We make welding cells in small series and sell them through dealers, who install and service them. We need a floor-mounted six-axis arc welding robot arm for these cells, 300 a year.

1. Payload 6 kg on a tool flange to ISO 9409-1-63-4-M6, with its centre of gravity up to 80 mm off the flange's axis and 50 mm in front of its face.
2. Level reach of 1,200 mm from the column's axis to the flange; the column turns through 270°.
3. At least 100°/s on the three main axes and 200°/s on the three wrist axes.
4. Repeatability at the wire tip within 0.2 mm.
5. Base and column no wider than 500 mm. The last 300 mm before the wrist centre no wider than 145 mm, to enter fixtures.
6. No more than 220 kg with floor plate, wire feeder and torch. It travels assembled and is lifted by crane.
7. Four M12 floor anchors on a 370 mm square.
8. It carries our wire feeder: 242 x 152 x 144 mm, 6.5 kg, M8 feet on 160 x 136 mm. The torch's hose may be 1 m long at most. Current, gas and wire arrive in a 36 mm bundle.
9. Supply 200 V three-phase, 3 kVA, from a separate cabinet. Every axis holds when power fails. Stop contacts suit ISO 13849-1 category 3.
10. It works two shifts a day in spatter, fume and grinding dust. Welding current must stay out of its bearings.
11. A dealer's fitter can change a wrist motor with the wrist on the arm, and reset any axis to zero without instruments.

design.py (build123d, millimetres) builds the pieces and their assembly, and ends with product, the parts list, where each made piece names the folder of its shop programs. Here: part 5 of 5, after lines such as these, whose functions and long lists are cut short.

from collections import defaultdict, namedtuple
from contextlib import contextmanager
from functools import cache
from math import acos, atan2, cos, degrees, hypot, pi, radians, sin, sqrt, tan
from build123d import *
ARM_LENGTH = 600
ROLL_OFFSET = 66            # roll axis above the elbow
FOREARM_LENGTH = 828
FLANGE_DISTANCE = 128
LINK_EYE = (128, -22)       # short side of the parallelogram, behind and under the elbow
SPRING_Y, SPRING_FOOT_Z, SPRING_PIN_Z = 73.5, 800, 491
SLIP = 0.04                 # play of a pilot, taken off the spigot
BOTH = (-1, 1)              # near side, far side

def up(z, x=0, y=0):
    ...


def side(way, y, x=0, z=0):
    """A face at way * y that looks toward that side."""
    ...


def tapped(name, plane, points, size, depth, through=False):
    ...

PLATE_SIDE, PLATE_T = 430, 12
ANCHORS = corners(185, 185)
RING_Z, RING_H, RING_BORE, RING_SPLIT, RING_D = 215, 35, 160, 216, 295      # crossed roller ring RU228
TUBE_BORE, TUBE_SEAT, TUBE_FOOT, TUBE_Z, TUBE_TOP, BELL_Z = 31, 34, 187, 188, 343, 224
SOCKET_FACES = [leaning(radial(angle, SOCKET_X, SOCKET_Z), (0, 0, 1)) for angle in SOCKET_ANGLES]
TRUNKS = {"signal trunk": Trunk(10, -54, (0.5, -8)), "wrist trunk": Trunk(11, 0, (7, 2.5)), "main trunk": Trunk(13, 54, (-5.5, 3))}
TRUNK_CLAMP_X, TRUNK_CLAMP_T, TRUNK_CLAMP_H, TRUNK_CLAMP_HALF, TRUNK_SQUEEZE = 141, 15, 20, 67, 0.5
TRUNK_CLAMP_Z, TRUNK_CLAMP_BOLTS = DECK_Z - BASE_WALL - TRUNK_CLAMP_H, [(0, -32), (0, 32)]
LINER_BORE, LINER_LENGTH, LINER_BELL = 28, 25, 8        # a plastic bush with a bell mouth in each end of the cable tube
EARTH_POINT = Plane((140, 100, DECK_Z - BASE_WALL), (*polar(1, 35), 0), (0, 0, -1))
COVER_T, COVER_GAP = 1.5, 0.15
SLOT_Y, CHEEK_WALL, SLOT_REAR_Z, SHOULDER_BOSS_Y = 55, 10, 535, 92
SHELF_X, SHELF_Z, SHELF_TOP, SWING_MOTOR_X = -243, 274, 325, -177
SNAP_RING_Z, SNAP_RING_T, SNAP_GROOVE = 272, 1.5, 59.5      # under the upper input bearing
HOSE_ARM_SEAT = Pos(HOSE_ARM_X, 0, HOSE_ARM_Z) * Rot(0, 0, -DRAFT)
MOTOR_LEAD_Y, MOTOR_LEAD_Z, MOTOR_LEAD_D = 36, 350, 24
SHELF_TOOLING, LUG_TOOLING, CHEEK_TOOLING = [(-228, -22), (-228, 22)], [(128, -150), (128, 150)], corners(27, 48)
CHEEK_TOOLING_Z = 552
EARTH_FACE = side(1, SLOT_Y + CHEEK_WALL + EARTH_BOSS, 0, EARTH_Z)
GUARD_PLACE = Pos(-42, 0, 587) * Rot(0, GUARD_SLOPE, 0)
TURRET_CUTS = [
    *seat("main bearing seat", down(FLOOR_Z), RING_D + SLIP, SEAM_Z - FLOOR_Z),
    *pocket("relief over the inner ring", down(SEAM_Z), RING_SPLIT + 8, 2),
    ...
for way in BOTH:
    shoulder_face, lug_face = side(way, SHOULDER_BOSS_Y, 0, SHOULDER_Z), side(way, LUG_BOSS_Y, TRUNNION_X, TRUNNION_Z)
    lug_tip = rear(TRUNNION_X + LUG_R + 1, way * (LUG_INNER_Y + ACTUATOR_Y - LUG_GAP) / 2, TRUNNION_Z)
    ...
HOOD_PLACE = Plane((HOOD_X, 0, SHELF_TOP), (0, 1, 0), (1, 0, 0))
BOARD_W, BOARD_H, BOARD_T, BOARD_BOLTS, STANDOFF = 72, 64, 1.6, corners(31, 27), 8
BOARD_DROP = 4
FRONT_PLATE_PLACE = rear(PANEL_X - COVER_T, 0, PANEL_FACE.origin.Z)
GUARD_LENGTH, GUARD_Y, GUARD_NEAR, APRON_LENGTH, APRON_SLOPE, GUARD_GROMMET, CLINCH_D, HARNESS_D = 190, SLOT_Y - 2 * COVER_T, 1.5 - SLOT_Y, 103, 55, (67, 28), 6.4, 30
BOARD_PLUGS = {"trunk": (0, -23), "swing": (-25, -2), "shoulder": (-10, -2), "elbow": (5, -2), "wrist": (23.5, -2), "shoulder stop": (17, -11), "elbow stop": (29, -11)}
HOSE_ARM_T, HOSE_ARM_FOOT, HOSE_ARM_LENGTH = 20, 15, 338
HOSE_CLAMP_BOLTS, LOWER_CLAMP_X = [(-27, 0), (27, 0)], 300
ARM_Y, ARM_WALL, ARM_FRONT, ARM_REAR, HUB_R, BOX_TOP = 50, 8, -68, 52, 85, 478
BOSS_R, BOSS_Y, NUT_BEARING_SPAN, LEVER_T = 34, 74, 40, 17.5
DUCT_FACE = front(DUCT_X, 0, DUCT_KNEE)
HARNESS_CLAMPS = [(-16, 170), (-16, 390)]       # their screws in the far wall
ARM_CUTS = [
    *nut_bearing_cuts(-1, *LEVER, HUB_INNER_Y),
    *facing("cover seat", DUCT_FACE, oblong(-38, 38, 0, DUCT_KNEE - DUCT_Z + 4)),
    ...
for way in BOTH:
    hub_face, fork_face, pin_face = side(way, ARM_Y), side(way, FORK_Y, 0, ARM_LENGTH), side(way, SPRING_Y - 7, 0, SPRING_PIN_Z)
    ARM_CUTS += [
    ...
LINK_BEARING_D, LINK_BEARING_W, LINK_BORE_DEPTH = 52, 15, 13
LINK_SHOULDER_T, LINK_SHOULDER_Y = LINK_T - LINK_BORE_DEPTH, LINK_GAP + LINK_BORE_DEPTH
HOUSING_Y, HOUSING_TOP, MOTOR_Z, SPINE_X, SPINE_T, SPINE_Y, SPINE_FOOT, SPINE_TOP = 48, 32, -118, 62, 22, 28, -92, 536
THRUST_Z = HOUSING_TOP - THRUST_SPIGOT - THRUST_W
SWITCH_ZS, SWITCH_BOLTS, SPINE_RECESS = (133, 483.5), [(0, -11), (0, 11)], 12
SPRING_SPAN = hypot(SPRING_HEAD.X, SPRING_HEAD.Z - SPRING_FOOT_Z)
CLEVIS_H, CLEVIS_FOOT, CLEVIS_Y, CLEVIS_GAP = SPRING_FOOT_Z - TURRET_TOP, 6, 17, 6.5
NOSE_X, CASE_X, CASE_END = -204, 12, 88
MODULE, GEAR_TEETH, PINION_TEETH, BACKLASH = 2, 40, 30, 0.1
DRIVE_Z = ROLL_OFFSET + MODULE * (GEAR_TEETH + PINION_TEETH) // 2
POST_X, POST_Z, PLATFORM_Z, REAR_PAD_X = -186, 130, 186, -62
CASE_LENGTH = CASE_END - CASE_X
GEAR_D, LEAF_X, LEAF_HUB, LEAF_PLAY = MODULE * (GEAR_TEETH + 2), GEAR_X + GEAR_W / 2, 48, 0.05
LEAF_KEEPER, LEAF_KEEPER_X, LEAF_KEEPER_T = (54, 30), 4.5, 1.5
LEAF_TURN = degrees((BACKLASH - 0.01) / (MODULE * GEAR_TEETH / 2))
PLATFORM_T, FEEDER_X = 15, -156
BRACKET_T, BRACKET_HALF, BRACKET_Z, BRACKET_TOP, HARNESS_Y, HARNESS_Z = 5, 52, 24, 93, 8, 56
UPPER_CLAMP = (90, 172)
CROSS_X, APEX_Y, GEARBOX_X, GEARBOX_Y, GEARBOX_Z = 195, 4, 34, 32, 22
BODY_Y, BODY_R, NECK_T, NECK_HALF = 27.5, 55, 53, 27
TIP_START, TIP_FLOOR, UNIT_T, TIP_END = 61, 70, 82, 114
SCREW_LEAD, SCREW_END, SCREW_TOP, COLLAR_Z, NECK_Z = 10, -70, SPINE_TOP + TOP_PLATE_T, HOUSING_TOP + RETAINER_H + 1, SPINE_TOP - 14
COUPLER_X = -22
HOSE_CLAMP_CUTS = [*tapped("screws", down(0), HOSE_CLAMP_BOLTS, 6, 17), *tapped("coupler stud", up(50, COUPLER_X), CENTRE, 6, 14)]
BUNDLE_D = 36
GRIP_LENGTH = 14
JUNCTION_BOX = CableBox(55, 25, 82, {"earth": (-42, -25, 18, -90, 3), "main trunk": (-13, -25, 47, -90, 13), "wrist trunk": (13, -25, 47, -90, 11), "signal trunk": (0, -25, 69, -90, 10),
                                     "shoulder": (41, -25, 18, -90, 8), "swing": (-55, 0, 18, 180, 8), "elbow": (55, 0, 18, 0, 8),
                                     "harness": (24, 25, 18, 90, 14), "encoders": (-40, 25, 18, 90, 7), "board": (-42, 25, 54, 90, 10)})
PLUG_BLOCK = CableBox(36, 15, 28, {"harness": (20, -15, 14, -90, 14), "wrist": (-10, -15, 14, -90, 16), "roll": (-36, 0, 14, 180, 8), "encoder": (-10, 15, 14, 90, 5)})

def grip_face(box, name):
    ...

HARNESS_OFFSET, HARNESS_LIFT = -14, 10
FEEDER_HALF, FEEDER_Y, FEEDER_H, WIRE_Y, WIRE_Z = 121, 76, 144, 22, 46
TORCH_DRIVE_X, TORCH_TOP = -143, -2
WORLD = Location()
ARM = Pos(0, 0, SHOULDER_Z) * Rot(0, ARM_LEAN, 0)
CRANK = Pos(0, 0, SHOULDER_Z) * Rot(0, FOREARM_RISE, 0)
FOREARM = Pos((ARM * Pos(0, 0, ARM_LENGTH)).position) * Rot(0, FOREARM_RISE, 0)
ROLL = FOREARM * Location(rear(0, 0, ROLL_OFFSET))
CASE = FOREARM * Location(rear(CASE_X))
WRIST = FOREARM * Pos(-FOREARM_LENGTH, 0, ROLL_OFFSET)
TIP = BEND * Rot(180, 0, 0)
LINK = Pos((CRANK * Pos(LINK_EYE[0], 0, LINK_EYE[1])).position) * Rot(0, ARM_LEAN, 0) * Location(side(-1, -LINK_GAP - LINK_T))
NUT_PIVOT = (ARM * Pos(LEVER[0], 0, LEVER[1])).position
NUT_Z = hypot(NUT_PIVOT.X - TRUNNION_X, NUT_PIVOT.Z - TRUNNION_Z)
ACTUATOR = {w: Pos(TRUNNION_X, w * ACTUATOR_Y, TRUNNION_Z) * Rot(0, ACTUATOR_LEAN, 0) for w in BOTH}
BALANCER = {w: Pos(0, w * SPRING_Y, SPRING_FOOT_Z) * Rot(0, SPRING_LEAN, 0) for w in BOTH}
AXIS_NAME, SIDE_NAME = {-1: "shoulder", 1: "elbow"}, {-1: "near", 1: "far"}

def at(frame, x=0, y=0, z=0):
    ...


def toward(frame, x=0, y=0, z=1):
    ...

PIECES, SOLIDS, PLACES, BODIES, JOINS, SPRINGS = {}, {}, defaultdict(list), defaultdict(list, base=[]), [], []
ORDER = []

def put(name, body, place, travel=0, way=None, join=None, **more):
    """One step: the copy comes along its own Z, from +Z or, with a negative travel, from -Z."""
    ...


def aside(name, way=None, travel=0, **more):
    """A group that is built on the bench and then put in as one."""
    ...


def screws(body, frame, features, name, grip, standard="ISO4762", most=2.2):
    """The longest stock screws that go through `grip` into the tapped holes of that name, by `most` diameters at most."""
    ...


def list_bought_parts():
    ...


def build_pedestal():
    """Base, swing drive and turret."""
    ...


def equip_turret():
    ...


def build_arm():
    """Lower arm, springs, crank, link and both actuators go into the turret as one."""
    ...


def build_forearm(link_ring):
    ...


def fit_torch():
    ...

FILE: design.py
def fit_covers():
    put("Hose guide", "turret", LOWER_CLAMP_PLACE, 10)
    screws("turret", LOWER_CLAMP_PLACE, HOSE_CLAMP_CUTS, "screws", HOSE_ARM_T, most=2.5)
    put("Bundle coupler", "turret", LOWER_CLAMP_PLACE * Pos(COUPLER_X, 0, 50), 15)
    put("Arm cover", "lower arm", ARM * Location(DUCT_FACE), path=[[90 * v for v in toward(ARM, -1, 0, 0)], [-350, 0, 0], [0, -500, 0]])
    for name in ("cover screws", "ramp screw"):
        screws("lower arm", ARM, ARM_CUTS, name, COVER_T, "ISO7380")
    plate = Location(FRONT_PLATE_PLACE)
    with aside("front plate", [-1, 0, 0], 60):
        sheet = put("Front plate", "turret", plate)
        for x, y in BOARD_BOLTS:
            put("Standoff", "turret", plate * Pos(x, y - BOARD_DROP, 0), -10, join=sheet)
        put("Battery board", "turret", BOARD_PLACE, 5)
        screws("turret", BOARD_PLACE, tapped("board screws", up(0), BOARD_BOLTS, 3, 6.5, True), "board screws", BOARD_T)
    screws("turret", WORLD, TURRET_CUTS, "front plate screws", COVER_T, "ISO7380")
    put("Motor hood", "turret", Location(HOOD_PLACE), path=[[0, 0, 4], [-130, 0, 0]])
    screws("turret", WORLD, TURRET_CUTS, "hood screws", COVER_T, "ISO7380")
    screws("turret", WORLD, TURRET_CUTS, "hood lip screws", 2 * COVER_T, "ISO7380")
    for way in BOTH:
        put("Skirt", "turret", Rot(0, 0, 90 + 90 * way), 220, [0, way, 0])
        put("Drive cover", "turret", Rot(0, 0, 90 + 90 * way), 30, [0, way, 0])
        put(f"{SIDE_NAME[way].capitalize()} side cover", "turret", WORLD, 30, toward(WORLD, -0.2, way, 0.15))
    screws("turret", WORLD, TURRET_CUTS, "skirt screws", COVER_T + COVER_GAP, "ISO7380")
    for name in ("side cover screws", "drive cover screws"):
        screws("turret", WORLD, TURRET_CUTS, name, COVER_T + COVER_GAP + SLIP, "ISO7380")


def cable(d, *legs, finish="black rubber"):
    """A smooth run through legs (body, frame, point, point, ...)."""
    bodies = [body for body, _, *points in legs for _ in points]
    way = [(frame * Pos(*point)).position for _, frame, *points in legs for point in points]
    spans = [(b - a).normalized() for a, b in zip(way, way[1:])]
    headings = [(a + b).normalized() for a, b in zip([spans[0], *spans], [*spans, spans[-1]])]
    return {"d": d, "finish": finish, "through": [[body, [round(v, 1) for v in p], [round(v, 3) for v in h]] for body, p, h in zip(bodies, way, headings)]}


FEEDER = FOREARM * Pos(FEEDER_X, 0, PLATFORM_Z + PLATFORM_T)
LOWER_CLAMP_PLACE = HOSE_ARM_SEAT * Location(side(-1, HOSE_ARM_T, LOWER_CLAMP_X))
UPPER_CLAMP_PLACE, FOREARM_BLOCK = (FOREARM * Location(side(w, -BRACKET_HALF - BRACKET_T, CASE_END + 2 * BRACKET_T + UPPER_CLAMP[1], BRACKET_Z + UPPER_CLAMP[0])) for w in (1, -1))
TURRET_BOX = Location(side(-1, 1 - SLOT_Y, 0, CHEEK_TOOLING_Z + CHEEK_TOOLING[-1][1]))
EARTH_LUG = Pos(0, 0, 0.7) * Rot(0, 0, 90)
CLEVIS_PLACES = {w: Location(side(-1, -w * SPRING_Y - CLEVIS_Y, 0, SPRING_FOOT_Z)) for w in BOTH}
BOARD_PLACE = Location(FRONT_PLATE_PLACE) * Pos(0, -BOARD_DROP, STANDOFF)
LINK_SEAT = Location(side(1, 0, *LINK_EYE))
TIP_SPUN = TIP * Rot(0, 0, -90)

if __name__ == "__main__":
    list_bought_parts()
    with aside("pedestal"):
        build_pedestal()
    anchors = [put("Anchor", "base", Pos(x, y, PLATE_T), path=[[0, 0, 30], [0, y, 0]]) for x, y in ANCHORS]
    motors = {"swing": equip_turret()}
    screw_motors, link_ring = build_arm()
    wrist_motors, mesh = build_forearm(link_ring)
    motors |= screw_motors | wrist_motors
    fit_torch()
    fit_covers()

    def copies(name):
        return [place * SOLIDS[name] for place in PLACES[name]]

    assembly = Compound(children=[
        *copies("Base"),  # Base
        *copies("Cable tube"),  # Cable tube
        *copies("Stop post"),  # Stop post
        *copies("Turret"),  # Turret
        *copies("Swing shaft"),  # Swing shaft
        *copies("Seal sleeve"),  # Seal sleeve
        *copies("Floor plate"),  # Floor plate
        *copies("Slot guard"),  # Slot guard
        *copies("Spring clevis"),  # Spring clevis
        *copies("Hose arm"),  # Hose arm
        *copies("Lower arm"),  # Lower arm
        *copies("Lower spring rod"),  # Lower spring rod
        *copies("Upper spring rod"),  # Upper spring rod
        *copies("Spring pin"),  # Spring pin
        *copies("Screw housing"),  # Screw housing
        *copies("Retainer"),  # Retainer
        *copies("Nut carrier"),  # Nut carrier
        *copies("Nut pin"),  # Nut pin
        *copies("Spine"),  # Spine
        *copies("Top plate"),  # Top plate
        *copies("Top cap"),  # Top cap
        *copies("Pin washer"),  # Pin washer
        *copies("Crank"),  # Crank
        *copies("Link spacer"),  # Link spacer
        *copies("Rear link"),  # Rear link
        *copies("Link pin"),  # Link pin
        *copies("Shoulder spacer"),  # Shoulder spacer
        *copies("Shoulder shaft"),  # Shoulder shaft
        *copies("Shoulder sleeve"),  # Shoulder sleeve
        *copies("Trunnion cap"),  # Trunnion cap
        *copies("Trunnion pin"),  # Trunnion pin
        *copies("Clevis pin"),  # Clevis pin
        *copies("Forearm housing"),  # Forearm housing
        *copies("Wrist base"),  # Wrist base
        *copies("Wrist gearbox"),  # Wrist gearbox
        *copies("Gearbox lid"),  # Gearbox lid
        *copies("Cartridge"),  # Cartridge
        *copies("Cross shaft"),  # Cross shaft
        *copies("Wrist body"),  # Wrist body
        *copies("Tip housing"),  # Tip housing
        *copies("Tip shaft"),  # Tip shaft
        *copies("Tool flange"),  # Tool flange
        *copies("Bend carrier"),  # Bend carrier
        *copies("Bend shaft"),  # Bend shaft
        *copies("Bend trunnion"),  # Bend trunnion
        *copies("Twist shaft"),  # Twist shaft
        *copies("Clamp ring"),  # Clamp ring
        *copies("Belt cover"),  # Belt cover
        *copies("Lower hatch"),  # Lower hatch
        *copies("Motor saddle"),  # Motor saddle
        *copies("Upper hatch"),  # Upper hatch
        *copies("Roll tube"),  # Roll tube
        *copies("Roll gear"),  # Roll gear
        *copies("Gear leaf"),  # Gear leaf
        *copies("Gear case"),  # Gear case
        *copies("Pinion spacer"),  # Pinion spacer
        *copies("Bearing keeper"),  # Bearing keeper
        *copies("Roll pinion"),  # Roll pinion
        *copies("Hose bracket"),  # Hose bracket
        *copies("Motor plate"),  # Motor plate
        *copies("Platform post"),  # Platform post
        *copies("Platform"),  # Platform
        *copies("Elbow shaft"),  # Elbow shaft
        *copies("Elbow spacer"),  # Elbow spacer
        *copies("Elbow cap"),  # Elbow cap
        *copies("Insulator"),  # Insulator
        *copies("Torch mount"),  # Torch mount
        *copies("Torch arm"),  # Torch arm
        *copies("Arm cover"),  # Arm cover
        *copies("Front plate"),  # Front plate
        *copies("Battery board"),  # Battery board
        *copies("Motor hood"),  # Motor hood
        *copies("Skirt"),  # Skirt
        *copies("Drive cover"),  # Drive cover
        *copies("Near side cover"),  # Near side cover
        *copies("Far side cover"),  # Far side cover
        *copies("Trunk clamp"),  # Trunk clamp
        *copies("Nut cradle"),  # Nut cradle
        *copies("Gimbal pin"),  # Gimbal pin
        *copies("Crank spacer"),  # Crank spacer
        *copies("Sleeve shim"),  # Sleeve shim
        *copies("Thrust washer"),  # Thrust washer
        *copies("Pulley spacer"),  # Pulley spacer
        *copies("Leaf keeper"),  # Leaf keeper
        *copies("Roll shim"),  # Roll shim
        *copies("Bend shim"),  # Bend shim
        *copies("Swing buffer"),  # Swing buffer
        *copies("Toothed washer"),  # Toothed washer
        *copies("Earth lug"),  # Earth lug
        *copies("Socket"),  # Socket
        *copies("Main bearing inner ring"),  # Main bearing inner ring
        *copies("Main bearing outer ring"),  # Main bearing outer ring
        *copies("Swing flexspline"),  # Swing flexspline
        *copies("Bearing 6809 inner ring"),  # Bearing 6809 inner ring
        *copies("Bearing 6809 outer ring"),  # Bearing 6809 outer ring
        *copies("Snap ring"),  # Snap ring
        *copies("Swing seal"),  # Swing seal
        *copies("Bearing 6807 inner ring"),  # Bearing 6807 inner ring
        *copies("Bearing 6807 outer ring"),  # Bearing 6807 outer ring
        *copies("Swing key"),  # Swing key
        *copies("Swing wave generator"),  # Swing wave generator
        *copies("Swing circular spline"),  # Swing circular spline
        *copies("Swing pulley"),  # Swing pulley
        *copies("Anchor"),  # Anchor
        *copies("Grease nipple"),  # Grease nipple
        *copies("Servo 750 W stator"),  # Servo 750 W stator
        *copies("Servo 750 W rotor"),  # Servo 750 W rotor
        *copies("Servo 750 W brake"),  # Servo 750 W brake
        *copies("Servo 750 W encoder"),  # Servo 750 W encoder
        *copies("Motor key"),  # Motor key
        *copies("Motor pulley"),  # Motor pulley
        *copies("Small washer"),  # Small washer
        *copies("Junction box"),  # Junction box
        *copies("Swing belt"),  # Swing belt
        *copies("Clinch nut"),  # Clinch nut
        *copies("Bracket grommet"),  # Bracket grommet
        *copies("Eyebolt"),  # Eyebolt
        *copies("Turret grommet"),  # Turret grommet
        *copies("Arm buffer"),  # Arm buffer
        *copies("Harness clamp"),  # Harness clamp
        *copies("Lower eye bush"),  # Lower eye bush
        *copies("Balance spring"),  # Balance spring
        *copies("Upper eye bush"),  # Upper eye bush
        *copies("Guide bush"),  # Guide bush
        *copies("Bearing 32005 inner ring"),  # Bearing 32005 inner ring
        *copies("Bearing 32005 outer ring"),  # Bearing 32005 outer ring
        *copies("Bearing 6004 inner ring"),  # Bearing 6004 inner ring
        *copies("Bearing 6004 outer ring"),  # Bearing 6004 outer ring
        *copies("Ball screw"),  # Ball screw
        *copies("Bearing 7204 inner ring"),  # Bearing 7204 inner ring
        *copies("Bearing 7204 outer ring"),  # Bearing 7204 outer ring
        *copies("Locknut"),  # Locknut
        *copies("Screw key"),  # Screw key
        *copies("Coupling"),  # Coupling
        *copies("Lower buffer washer"),  # Lower buffer washer
        *copies("Lower screw buffer"),  # Lower screw buffer
        *copies("Lower bellows"),  # Lower bellows
        *copies("Ball nut"),  # Ball nut
        *copies("Sealing ring 32005"),  # Sealing ring 32005
        *copies("Upper screw buffer"),  # Upper screw buffer
        *copies("Upper buffer washer"),  # Upper buffer washer
        *copies("Upper bellows"),  # Upper bellows
        *copies("Limit switch"),  # Limit switch
        *copies("Bearing 6003 inner ring"),  # Bearing 6003 inner ring
        *copies("Bearing 6003 outer ring"),  # Bearing 6003 outer ring
        *copies("Band clamp"),  # Band clamp
        *copies("Bearing 32008 inner ring"),  # Bearing 32008 inner ring
        *copies("Bearing 32008 outer ring"),  # Bearing 32008 outer ring
        *copies("Sealing ring 32008"),  # Sealing ring 32008
        *copies("Bearing 6205 inner ring"),  # Bearing 6205 inner ring
        *copies("Bearing 6205 outer ring"),  # Bearing 6205 outer ring
        *copies("Stud"),  # Stud
        *copies("Stud nut"),  # Stud nut
        *copies("Bearing 6816 inner ring"),  # Bearing 6816 inner ring
        *copies("Bearing 6816 outer ring"),  # Bearing 6816 outer ring
        *copies("Bearing 6910 inner ring"),  # Bearing 6910 inner ring
        *copies("Bearing 6910 outer ring"),  # Bearing 6910 outer ring
        *copies("Roll seal"),  # Roll seal
        *copies("Servo 50 W stator"),  # Servo 50 W stator
        *copies("Servo 50 W rotor"),  # Servo 50 W rotor
        *copies("Servo 50 W brake"),  # Servo 50 W brake
        *copies("Servo 50 W encoder"),  # Servo 50 W encoder
        *copies("Mitre gear"),  # Mitre gear
        *copies("Bearing 698 inner ring"),  # Bearing 698 inner ring
        *copies("Bearing 698 outer ring"),  # Bearing 698 outer ring
        *copies("Servo 100 W stator"),  # Servo 100 W stator
        *copies("Servo 100 W rotor"),  # Servo 100 W rotor
        *copies("Servo 100 W brake"),  # Servo 100 W brake
        *copies("Servo 100 W encoder"),  # Servo 100 W encoder
        *copies("Wrist dowel"),  # Wrist dowel
        *copies("Wrist diamond pin"),  # Wrist diamond pin
        *copies("Bend dynamic spline"),  # Bend dynamic spline
        *copies("Tip key"),  # Tip key
        *copies("Twist wave generator"),  # Twist wave generator
        *copies("Twist reducer case"),  # Twist reducer case
        *copies("Twist reducer output"),  # Twist reducer output
        *copies("Bend flexspline"),  # Bend flexspline
        *copies("Bend fixed spline"),  # Bend fixed spline
        *copies("Wrist key"),  # Wrist key
        *copies("Bend wave generator"),  # Bend wave generator
        *copies("Bearing 6810 inner ring"),  # Bearing 6810 inner ring
        *copies("Bearing 6810 outer ring"),  # Bearing 6810 outer ring
        *copies("Wrist pulley"),  # Wrist pulley
        *copies("Pulley washer"),  # Pulley washer
        *copies("Wrist belt"),  # Wrist belt
        *copies("Dowel"),  # Dowel
        *copies("Diamond pin"),  # Diamond pin
        *copies("Bearing 6906 inner ring"),  # Bearing 6906 inner ring
        *copies("Bearing 6906 outer ring"),  # Bearing 6906 outer ring
        *copies("Roll flexspline"),  # Roll flexspline
        *copies("Roll circular spline"),  # Roll circular spline
        *copies("Servo 200 W stator"),  # Servo 200 W stator
        *copies("Servo 200 W rotor"),  # Servo 200 W rotor
        *copies("Servo 200 W brake"),  # Servo 200 W brake
        *copies("Servo 200 W encoder"),  # Servo 200 W encoder
        *copies("Roll wave generator"),  # Roll wave generator
        *copies("Wire feeder"),  # Wire feeder
        *copies("Sealing ring 32006"),  # Sealing ring 32006
        *copies("Bearing 32006 inner ring"),  # Bearing 32006 inner ring
        *copies("Bearing 32006 outer ring"),  # Bearing 32006 outer ring
        *copies("Hose clamp"),  # Hose clamp
        *copies("Plug block"),  # Plug block
        *copies("Washer"),  # Washer
        *copies("Torch dowel"),  # Torch dowel
        *copies("Torch body"),  # Torch body
        *copies("Torch neck"),  # Torch neck
        *copies("Gas nozzle"),  # Gas nozzle
        *copies("Hose guide"),  # Hose guide
        *copies("Bundle coupler"),  # Bundle coupler

        *copies("Signal socket"),  # Signal socket
        *copies("Wrist socket"),  # Wrist socket
        *copies("Tube liner"),  # Tube liner
        *copies("Key hole plug"),  # Key hole plug
        *copies("Screw seal"),  # Screw seal
        *copies("Needle cup"),  # Needle cup
        *copies("Breather"),  # Breather
        *copies("Inner sealing ring"),  # Inner sealing ring
        *copies("Gear spring"),  # Gear spring
        *copies("Motor seal"),  # Motor seal
        *copies("Flush nipple"),  # Flush nipple
        *copies("Standoff"),  # Standoff
        *copies("Set screw M6x16"),  # Set screw M6x16
        *copies("Cap screw M6x10"),  # Cap screw M6x10
        *copies("Button screw M4x8"),  # Button screw M4x8
        *copies("Button screw M4x6"),  # Button screw M4x6
        *copies("Cap screw M10x40"),  # Cap screw M10x40
        *copies("Cap screw M8x25"),  # Cap screw M8x25
        *copies("Cap screw M8x30"),  # Cap screw M8x30
        *copies("Set screw M6x8"),  # Set screw M6x8
        *copies("Countersunk screw M10x30"),  # Countersunk screw M10x30
        *copies("Button screw M6x10"),  # Button screw M6x10
        *copies("Set screw M6x6"),  # Set screw M6x6
        *copies("Cap screw M5x20"),  # Cap screw M5x20
        *copies("Cap screw M6x20"),  # Cap screw M6x20
        *copies("Cap screw M6x14"),  # Cap screw M6x14
        *copies("Cap screw M5x16"),  # Cap screw M5x16
        *copies("Countersunk screw M8x22"),  # Countersunk screw M8x22
        *copies("Button screw M5x8"),  # Button screw M5x8
        *copies("Button screw M5x10"),  # Button screw M5x10
        *copies("Button screw M5x20"),  # Button screw M5x20
        *copies("Button screw M8x40"),  # Button screw M8x40
        *copies("Cap screw M6x16"),  # Cap screw M6x16
        *copies("Cap screw M6x22"),  # Cap screw M6x22
        *copies("Cap screw M3x16"),  # Cap screw M3x16
        *copies("Countersunk screw M8x18"),  # Countersunk screw M8x18
        *copies("Countersunk screw M8x20"),  # Countersunk screw M8x20
        *copies("Set screw M5x10"),  # Set screw M5x10
        *copies("Set screw M8x16"),  # Set screw M8x16
        *copies("Cap screw M6x18"),  # Cap screw M6x18
        *copies("Countersunk screw M6x16"),  # Countersunk screw M6x16
        *copies("Button screw M8x12"),  # Button screw M8x12
        *copies("Set screw M4x5"),  # Set screw M4x5
        *copies("Cap screw M4x12"),  # Cap screw M4x12
        *copies("Button screw M3x8"),  # Button screw M3x8
        *copies("Set screw M6x25"),  # Set screw M6x25
        *copies("Cap screw M4x45"),  # Cap screw M4x45
        *copies("Cap screw M4x25"),  # Cap screw M4x25
        *copies("Cap screw M4x18"),  # Cap screw M4x18
        *copies("Cap screw M5x10"),  # Cap screw M5x10
        *copies("Cap screw M4x20"),  # Cap screw M4x20
        *copies("Button screw M4x10"),  # Button screw M4x10
        *copies("Countersunk screw M3x8"),  # Countersunk screw M3x8
        *copies("Cap screw M5x14"),  # Cap screw M5x14
        *copies("Cap screw M3x12"),  # Cap screw M3x12
        *copies("Cap screw M6x60"),  # Cap screw M6x60
        *copies("Set screw M4x6"),  # Set screw M4x6
        *copies("Countersunk screw M8x80"),  # Countersunk screw M8x80
        *copies("Countersunk screw M8x25"),  # Countersunk screw M8x25
        *copies("Countersunk screw M5x12"),  # Countersunk screw M5x12
        *copies("Cap screw M4x16"),  # Cap screw M4x16
        *copies("Cap screw M6x35"),  # Cap screw M6x35
        *copies("Cap screw M6x50"),  # Cap screw M6x50
        *copies("Cap screw M10x25"),  # Cap screw M10x25
        *copies("Cap screw M5x25"),  # Cap screw M5x25
        *copies("Button screw M6x6"),  # Button screw M6x6
        *copies("Cap screw M3x8"),  # Cap screw M3x8
    ])

    def hinge(name, on, moves, frame, axis=(0, 0, 1), **more):
        return {"name": name, "type": "hinge", "on": on, "moves": moves, "at": at(frame), "axis": toward(frame, *axis), **more}

    ACROSS = (0, 1, 0)
    joints = [
        hinge("swing", "base", "turret", Pos(0, 0, RING_Z + RING_H / 2), range=[-150, 150]),
        hinge("shoulder", "turret", "lower arm", ARM, ACROSS, range=[-91, 4]),
        # The far screw sets the forearm's angle to the level, so the elbow's range moves with the shoulder; it is given for one lean
        hinge("elbow", "lower arm", "forearm", FOREARM, ACROSS, range=[-19, 76], after={"shoulder": -72}),
        hinge("roll", "forearm", "wrist base", ROLL * Pos(0, 0, NOSE_X + 16), range=[-180, 180]),
        # Bend and twist are the bare wrist's ranges; with a torch on, the controller keeps it clear of forearm and turret
        hinge("bend", "wrist base", "wrist body", WRIST, ACROSS, range=[-4, 200]),
        hinge("twist", "wrist body", "flange", TIP * Pos(0, 0, TIP_END - 6), range=[-270, 270]),
        hinge("crank", "turret", "crank", CRANK, ACROSS),
        hinge("link", "crank", "rear link", LINK * Pos(0, 0, LINK_SHOULDER_T + LINK_BEARING_W / 2)),
        hinge("swing input", "turret", "swing input", Pos(0, 0, SNAP_RING_Z + 3.5)),
        hinge("swing rotor", "turret", "swing rotor", Pos(SWING_MOTOR_X, 0, SHELF_TOP + 4)),
        hinge("gear leaf", "wrist base", "gear leaf", ROLL * Pos(0, 0, (LEAF_X + LEAF_KEEPER_X) / 2), range=[-2 * LEAF_TURN, 2 * LEAF_TURN]),
        hinge("roll pinion", "forearm", "roll pinion", CASE * Pos(0, DRIVE_Z, 14)),
        hinge("roll rotor", "forearm", "roll rotor", CASE * Pos(0, DRIVE_Z, CASE_LENGTH + 10)),
        hinge("bend input", "wrist base", "bend input", WRIST * Pos(0, -39, 0), ACROSS),
        hinge("bend cross shaft", "wrist base", "bend cross shaft", WRIST * Pos(CROSS_X, -36, 0), ACROSS),
        hinge("bend rotor", "wrist base", "bend rotor", WRIST * Pos(CROSS_X + GEARBOX_X + 3, -APEX_Y, 0), (1, 0, 0)),
        hinge("twist input", "wrist body", "twist input", TIP * Pos(0, 0, NECK_T)),
        hinge("twist shaft", "wrist body", "twist shaft", WRIST * Pos(0, 35, 0), ACROSS),
        hinge("twist cross shaft", "wrist base", "twist cross shaft", WRIST * Pos(CROSS_X, 36, 0), ACROSS),
        hinge("twist rotor", "wrist base", "twist rotor", WRIST * Pos(CROSS_X - GEARBOX_X - 3, APEX_Y, 0), (1, 0, 0)),
    ]
    loops = [{"between": ["rear link", "forearm"], "at": at(LINK, 0, ARM_LENGTH, LINK_SHOULDER_T + LINK_BEARING_W / 2), "axis": list(ACROSS)}]
    couples = [
        {"follows": "swing input", "drive": "swing", "ratio": 80, "between": ["Swing wave generator-1", "Swing flexspline-1"], "unit": True},
        {"follows": "swing rotor", "drive": "swing input", "between": ["Motor pulley-1", "Swing pulley-1"], "belt": "Swing belt-1"},
        {"follows": "roll pinion", "drive": "roll", "ratio": -GEAR_TEETH / PINION_TEETH, "between": ["Roll pinion-1", "Roll gear-1"]},
        {"follows": "roll rotor", "drive": "roll pinion", "ratio": -50, "between": ["Roll wave generator-1", "Roll flexspline-1"], "unit": True},
        {"follows": "bend input", "drive": "bend", "ratio": -80, "between": ["Bend wave generator-1", "Bend flexspline-1"], "unit": True},
        {"follows": "bend cross shaft", "drive": "bend input", "between": [mesh["bend cross shaft pulley"], mesh["bend input pulley"]], "belt": "Wrist belt-1"},
        {"follows": "bend rotor", "drive": "bend cross shaft", "ratio": 1, "between": [mesh["bend rotor"], mesh["bend cross shaft"]]},
        {"follows": "twist input", "drive": "twist", "ratio": -100, "between": ["Twist wave generator-1", "Twist reducer output-1"], "unit": True},
        {"follows": "twist shaft", "drive": "twist input", "ratio": -1, "between": [mesh["twist shaft"], mesh["twist input"]]},
        {"follows": "twist cross shaft", "drive": "twist shaft", "between": [mesh["twist cross shaft pulley"], mesh["twist shaft pulley"]], "belt": "Wrist belt-2"},
        {"follows": "twist rotor", "drive": "twist cross shaft", "ratio": 1, "between": [mesh["twist rotor"], mesh["twist cross shaft"]]},
    ]
    for number, way in enumerate(BOTH, 1):
        name, frame, spring = AXIS_NAME[way], ACTUATOR[way], f"{SIDE_NAME[way]} spring"
        joints += [
            hinge(f"{name} trunnion", "turret", f"{name} actuator", frame, ACROSS),
            {"name": f"{name} nut", "type": "slide", "on": f"{name} actuator", "moves": f"{name} nut", "at": at(frame, z=NUT_Z), "axis": toward(frame)},
            hinge(f"{name} gimbal", f"{name} nut", f"{name} gimbal", frame * Pos(0, 0, NUT_Z), (1, 0, 0)),
            hinge(f"{name} screw", f"{name} actuator", f"{name} screw", frame * Pos(0, 0, THRUST_Z + 14)),
            hinge(f"{spring} foot", "turret", f"{spring} foot", BALANCER[way], ACROSS),
            {"name": f"{spring} stroke", "type": "slide", "on": f"{spring} foot", "moves": f"{spring} head", "at": at(BALANCER[way], z=245), "axis": toward(BALANCER[way])},
        ]
        loops += [{"between": [f"{name} gimbal", ("lower arm", "crank")[way > 0]], "at": at(Pos(NUT_PIVOT), y=way * (BOSS_Y - 20)), "axis": list(ACROSS)},
                  {"between": [f"{spring} head", "lower arm"], "at": at(BALANCER[way], z=SPRING_SPAN), "axis": list(ACROSS)}]
        couples.append({"follows": f"{name} screw", "drive": f"{name} nut", "ratio": -360 / SCREW_LEAD, "between": [f"Ball screw-{number}", f"Ball nut-{number}"], "unit": True})

    # Rails, each behind its own breaker or fuse in the controller's cabinet, through the three sockets on the base:
    #   200 V three-phase, 3 kVA: six servo amplifiers, one a motor (750 W: 4.4 A, 13 A peak, on 1.5 mm2; 200, 100 and 50 W: 5 A peak at most, on 0.75 mm2).
    #   24 V, 4 A: six brakes (0.5 A each at most), each on its amplifier's brake output, in the motor's power cable.
    #   5 V, 1.5 A: six absolute encoders, each on its amplifier's serial input; the battery board keeps their count at 3.6 V.
    #   24 V, 1 A: the stop circuit, in two channels (ISO 13849-1 category 3). The pendant's stop button, the gate of the fence and the four overtravel switches
    #   each have a positive-opening contact in channel A and another in B. A safety relay sends its own test pulses down each, and trips on an open channel,
    #   a short between them or to earth, or a difference; it drops two contactors in series, whose mirror contacts it checks before a restart by hand.
    #   That cuts the amplifiers, sets the brakes and ends the arc. The switches' leads have four cores; in the signal trunk each stop core has an earthed screen.
    # Main trunk, to the junction box in the turret: swing, shoulder and elbow, 9 cores of 1.5 mm2, 6 for the brakes and earth, on 16 pins.
    # Wrist trunk, to the same box: roll, bend and twist, 9 cores of 0.75 mm2, 6 for the brakes and earth, on 16 pins.
    # Signal trunk, through two grips of that box to a latched plug on the battery board. The three fill 50% of the cable tube's liners.
    # They are torsion cables for 180 degrees a metre. Between the clamp in the base and the box's grips each has 880 or more free,
    # with a slack turn in the pedestal, so that the swing asks 170.
    # Earth: the main socket to the lug under the base's deck, the main trunk's core to the lug in the turret, and a core in each motor's cable to its case.
    # The arm harness carries power, brake and encoder cores for roll, bend and twist to the plug block on the hose bracket.
    # After a flat cell or a repair each joint is set to its zero marks, which give the motor's turn; its encoder gives the rest.
    # The welding source feeds the torch (400 A, with gas and wire) and the feeder (42 V, 4 A) through the sleeved bundle, apart from the arm.
    def from_plug(name, out, y):
        """A leg that leaves its plug on the board, and turns down `out` behind it."""
        across, height = BOARD_PLUGS[name]
        return "turret", BOARD_PLACE, (across, height, 7), (across, height - 4, out - 6), ((across + y) / 2, height - 22, out), (y, -62, out)

    def from_grip(body, place, box, name, across=0, along=0):
        """A leg that leaves a cord grip."""
        return body, place * grip_face(box, name), *((across, along, GRIP_LENGTH + out) for out in (0, 12))

    def in_turret(name):
        return from_grip("turret", TURRET_BOX, JUNCTION_BOX, name)

    def on_bracket(name, *hole):
        return from_grip("forearm", FOREARM_BLOCK, PLUG_BLOCK, name, *hole)

    SLACK_TURN = [(62, 74, 40), (-8, 100, 42), (-74, 62, 46), (-84, -12, 58), (-44, -68, 72), (14, -74, 85), (46, -42, 103), (32, -8, 128), (7, 0, 153)]
    SLACK_SPREAD, SLACK_LAY = 1.3, -10      # of the bundle, against its size in the tube; its twist from point to point

    def in_slack_turn(x, y):
        """The points of the trunk that has that place in the tube."""
        middle, across, points = [Vector(p) for p in ((TRUNK_CLAMP_X, 0, TRUNK_CLAMP_Z), *SLACK_TURN, (0, 0, TUBE_FOOT))], Vector(1, 0, 0), []
        for k in range(len(SLACK_TURN), 0, -1):
            along = (middle[k + 1] - middle[k - 1]).normalized()
            across = (across - along * across.dot(along)).normalized()
            points.insert(0, tuple(middle[k] + (across * x + along.cross(across) * y) * SLACK_SPREAD))
            across = across.rotate(Axis((0, 0, 0), along), SLACK_LAY)
        return points

    def up_the_tube(face, trunk):
        """From the back of a socket through the clamp and once round the pedestal to the top of the cable tube."""
        x, y = trunk.in_tube
        clamped = [(TRUNK_CLAMP_X + along, trunk.y, TRUNK_CLAMP_Z) for along in (TRUNK_CLAMP_T + 6, TRUNK_CLAMP_T, 0, -10)]
        return ("base", WORLD, tuple(face.offset(-22).origin), *clamped, *in_slack_turn(x, y),
                *((x, y, z) for z in (TUBE_FOOT, TUBE_FOOT + LINER_LENGTH, TUBE_TOP - LINER_LENGTH, TUBE_TOP + LINER_BELL)))

    def to(leg):
        return *leg[:2], *leg[:1:-1]

    EARTH = "#9db52a rubber"
    clamped = [(x + HARNESS_OFFSET, ARM_Y - 0.5 - ARM_WALL - HARNESS_LIFT, z + dz) for x, z in HARNESS_CLAMPS for dz in (-14, 14)]
    cables = [
        *[cable(trunk.d, up_the_tube(face, trunk), to(in_turret(name))) for face, (name, trunk) in zip(SOCKET_FACES, TRUNKS.items())],
        cable(3, ("base", Location(SOCKET_FACES[2]), (7, 7, -22), (10, 9, -32)), ("base", Location(EARTH_POINT) * EARTH_LUG, (32, 0, 4), (20, 0, 2.5)), finish=EARTH),
        cable(3, in_turret("earth"), ("turret", WORLD, (-34, 46, 436), (-14, 66, 436)), ("turret", Location(EARTH_FACE) * EARTH_LUG, (34, 0, 3), (20, 0, 2.5)), finish=EARTH),
        cable(TRUNKS["signal trunk"].d, ("turret", BOARD_PLACE, *((*BOARD_PLUGS["trunk"], out) for out in (7, 20))), ("turret", WORLD, (-66, 0, 596), (-49, 0, 579)), to(in_turret("board"))),
        cable(7, from_plug("wrist", 30, 22)[:4], ("turret", WORLD, (-70, 28, 596), (-50, 34, 572)), to(in_turret("encoders"))),
        cable(8, in_turret("swing"), ("turret", WORLD, (-100, 30, 490), (-106, 16, 452), (-118, 4, 422), (SWING_MOTOR_X + 39.5, 0, 414))),
        cable(5, from_plug("swing", 20, -25), ("turret", WORLD, (-100, -14, 520), (-124, -4, 500), (SWING_MOTOR_X + 35, 0, 499))),
        cable(14, in_turret("harness")[:3], ("turret", GUARD_PLACE, (GUARD_GROMMET[0] + 2, GUARD_GROMMET[1] + 2, -8), (*GUARD_GROMMET, 6)), ("turret", WORLD, (14, 23, 604)),
              ("lower arm", ARM, (30, 16, -62), (-22, 16, -60), (-58, 16, -20), (-50, 18, 48), *clamped, (6, 26, BOX_TOP - 4), (30, 32, BOX_TOP + 38)),
              ("forearm", FOREARM, (90, 40, -66), (190, 42, -54), (276, 43, 6)), to(on_bracket("harness"))),
        cable(8, on_bracket("roll"), ("forearm", FOREARM, (188, 38, 98), (168, 20, 76), (146, 4, 82), (140, 0, DRIVE_Z - 29.5))),
        cable(5, on_bracket("encoder"), ("forearm", FOREARM, (250, 34, 176), (226, 12, 186), (211, 1, 176), (210, 0, DRIVE_Z + 27))),
    ]
    for y, z, d, run in ((-7, 6, 6, ((400, -22, 24), (330, -22, 32), (296, -8, 34), (280, -APEX_Y, 19))), (7, 6, 6, ((400, 20, 24), (260, 16, 30), (180, 14, 30), (146, 8, 32), (134, APEX_Y, 19))),
                         (-7, -6, 5, ((420, -8, -4), (380, -APEX_Y, 0), (CROSS_X + GEARBOX_X + 125, -APEX_Y, 0))), (7, -6, 5, ((400, 20, -24), (260, 16, -30), (140, 14, -30), (90, 8, -32), (78, APEX_Y, -18)))):
        cables.append(cable(d, on_bracket("wrist", -z * 0.6, -y / 2), ("forearm", FOREARM, (238, 36 + y, HARNESS_Z - 4 + z), (190, 14 + y, HARNESS_Z - 4 + z), (140, HARNESS_Y + y, HARNESS_Z + z), (CASE_END + 2, HARNESS_Y + y, HARNESS_Z + z), (30, y, ROLL_OFFSET + z)),
                            ("wrist base", WRIST, (FOREARM_LENGTH - 60, y, z), (FOREARM_LENGTH - 130, y, z), (520, y, z), *run)))
    for way in BOTH:
        body, frame = f"{AXIS_NAME[way]} actuator", ACTUATOR[way]
        def through_wall(dy, dz):
            return [(x, way * (MOTOR_LEAD_Y + dy), MOTOR_LEAD_Z + dz + rise) for x, rise in ((110, 14), (150, 0), (176, 0))]
        lower, upper = SWITCH_ZS
        def over_box(y):
            return [(x, way * y, z) for x, z in ((-64, 542), (-30, 537), (40, 537), (68, 526), (78, 490))]
        power = ((54, 20, 424), (74, -30, 392)) if way < 0 else ((102, 37, 488), (106, 39, 446), (98, 40, 396))
        cables += [
            cable(8, in_turret(AXIS_NAME[way]), ("turret", WORLD, *power, *through_wall(4, 3), (214, way * 46, 320), (222, way * 52, 270)), (body, frame, (-8, -way * 66, -206), (0, -way * 39.5, -208))),
            cable(5, from_plug(AXIS_NAME[way], 30, way * 14), ("turret", WORLD, *over_box(14), (86, way * 24, 410), *through_wall(-4, -4), (204, way * 34, 300), (236, way * 46, 200)),
                  (body, frame, (-6, -way * 62, -292), (0, -way * 35, -294))),
            cable(4, from_plug(f"{AXIS_NAME[way]} stop", 20, 6 + 23 * way), ("turret", WORLD, *over_box(20), (92, way * 22, 424), *through_wall(-5, 5), (250, way * 40, 372), (300, way * 58, 440)),
                  (body, frame, (52, -way * 58, 50), (54, -way * 30, 68), (SPINE_X, -way * 14, 84), (SPINE_X + 7, -way * 9, lower - 26), (SPINE_X + 7, -way * 9, lower - 14))),
            cable(4, (body, frame, *[(SPINE_X + 7, -9, z) for z in (lower + 14, (lower + upper) / 2, upper - 14)])),
        ]
    socket, clamp_top = (-FEEDER_HALF - 42, WIRE_Y, WIRE_Z), (CASE_END + 2 * BRACKET_T + UPPER_CLAMP[1], 25 - BRACKET_HALF - BRACKET_T, BRACKET_Z + UPPER_CLAMP[0] + 28)
    sleeve_mouth = (-348, 95, 86)       # where the feeder's leads join the torch hose
    over_clamp = [(clamp_top[0] - 6, clamp_top[1], clamp_top[2] + 44), clamp_top]
    # The torch hose is 880 long; its slack, which the wrist takes up as it rolls, bows out to the far side
    # The bundle is clamped on the forearm only. It slides through the guide on the hose arm, and draws the 600 that full reach asks from its loop on the floor.
    # The last, thin lead bonds the torch's case to its mount.
    cables += [
        cable(36, ("forearm", FEEDER, socket, (-200, WIRE_Y, WIRE_Z), (-270, 40, 56), sleeve_mouth), ("wrist base", WORLD, (-42, 170, 1592), (-158, 190, 1600)), ("wrist body", WORLD, (-268, 126, 1574), (-356, 46, 1548)),
              ("flange", TIP, (TORCH_DRIVE_X + 36, -8, TORCH_TOP - 72), (TORCH_DRIVE_X + 8, 0, TORCH_TOP - 30), (TORCH_DRIVE_X, 0, TORCH_TOP)), finish="#474b55 rubber"),
        cable(BUNDLE_D, ("forearm", FOREARM, clamp_top, (*clamp_top[:2], clamp_top[2] - 70)), ("lower arm", WORLD, (636, -38, 960), (608, -42, 800)),
              ("turret", WORLD, (560, -48, 650)), ("turret", LOWER_CLAMP_PLACE, (24, 90, 25), (2, 44, 25), (0, 28, 25), (0, -28, 25), (-4, -70, 25)),
              ("turret", WORLD, (420, -26, 310), (385, 0, 200), (392, 4, 90), (450, -6, 30), (560, -16, 19), (690, -78, 19), (820, -145, 19))),
        cable(22, ("forearm", FEEDER, (FEEDER_HALF + 36, -30, 92), (FEEDER_HALF + 90, -30, 90), (350, -30, 62)), ("forearm", FOREARM, *over_clamp)),
        cable(9, ("forearm", FEEDER, (FEEDER_HALF, -58, 104), (FEEDER_HALF + 70, -60, 98), (300, -60, 30)), ("forearm", FOREARM, (226, -50, 176), clamp_top), finish="#77787c rubber"),
        *[cable(9, ("forearm", FEEDER, (FEEDER_HALF, y, z), (FEEDER_HALF + 50, y - 8, z), (290, -70, z - 24)), ("forearm", FOREARM, (210, -66, 170 + z / 2), (256, -44, 172), clamp_top)) for y, z in ((-60, 22), (-44, 40))],
        *[cable(d, ("forearm", FEEDER, (4 - FEEDER_HALF - reach, y, z), (-200, y, z), (-280, 26, 74), sleeve_mouth)) for d, y, z, reach in ((14, -34, 62, 34), (8, -14, 84, 28), (8, -14, 52, 28))],
        cable(5, ("flange", TIP, (TORCH_DRIVE_X + 33, 0, 50), (-92, 0, 74), (-62, 0, 140), (-42, 0, 162), (-27, 0, 164))),
    ]

    product = {
        "name": "Six-axis arc welding robot",
        "yearly": 300,      # an estimate
        "pieces": PIECES,
        "bodies": BODIES,
        "joins": JOINS,
        "joints": joints,
        "loops": loops,
        "couples": couples,
        "followers": [{"joint": "gear leaf", "between": ["Gear leaf-1", "Roll pinion-1"], "toward": -1}],
        "springs": SPRINGS,
        "cables": cables,
        "drives": [
            {"joint": "swing", "by": motors["swing"], "rated": 200, "peak": 450, "speed": 120, "brake": True},
            # The parallelogram takes the forearm's moment past the shoulder to the elbow's screw, and the two springs
            # balance what is left (225 N m at most), so the shoulder's motor holds under 70 N m.
            {"joint": "shoulder", "by": motors["shoulder"], "rated": 180, "peak": 500, "speed": 110, "brake": True},
            {"joint": "elbow", "by": motors["elbow"], "rated": 180, "peak": 500, "speed": 110, "brake": True, "with": "shoulder"},
            {"joint": "roll", "by": motors["roll"], "rated": 21, "peak": 45, "speed": 240, "brake": True},
            {"joint": "bend", "by": motors["bend"], "rated": 17, "peak": 30, "speed": 225, "brake": True},
            {"joint": "twist", "by": motors["twist"], "rated": 6, "peak": 15, "speed": 300, "brake": True, "with": "bend"},
        ],
        "tools": [{"on": "Tool flange-1", "at": at(TIP, z=FLANGE_DISTANCE), "payload_kg": 6}],
        "order": ORDER,
        "show": [
            {"move": {"swing": 35, "shoulder": -45, "elbow": 18, "bend": 20}, "seconds": 1.5},
            {"move": {"swing": 28, "shoulder": -66, "elbow": 38, "roll": 20, "bend": 35, "twist": -50}, "seconds": 1},
            {"move": {"swing": -28, "shoulder": -66, "elbow": 38, "roll": -20, "bend": 35, "twist": 50}, "seconds": 2.5, "steady": True},
            {"move": {"swing": 0, "shoulder": 0, "elbow": 0, "roll": 0, "bend": 0, "twist": 0}, "seconds": 1.5},
        ],
        "stands": False,
        "mounted": ["Floor plate-1", *anchors],
        # The mass is an estimate: 160 kg for the arm, and 30 for floor plate, feeder and torch.
        "spec": {"grams": 190000, "volts": 200, "watts": 3000, "mates": [["Tool flange-1", "PCD 63"]]},
    }
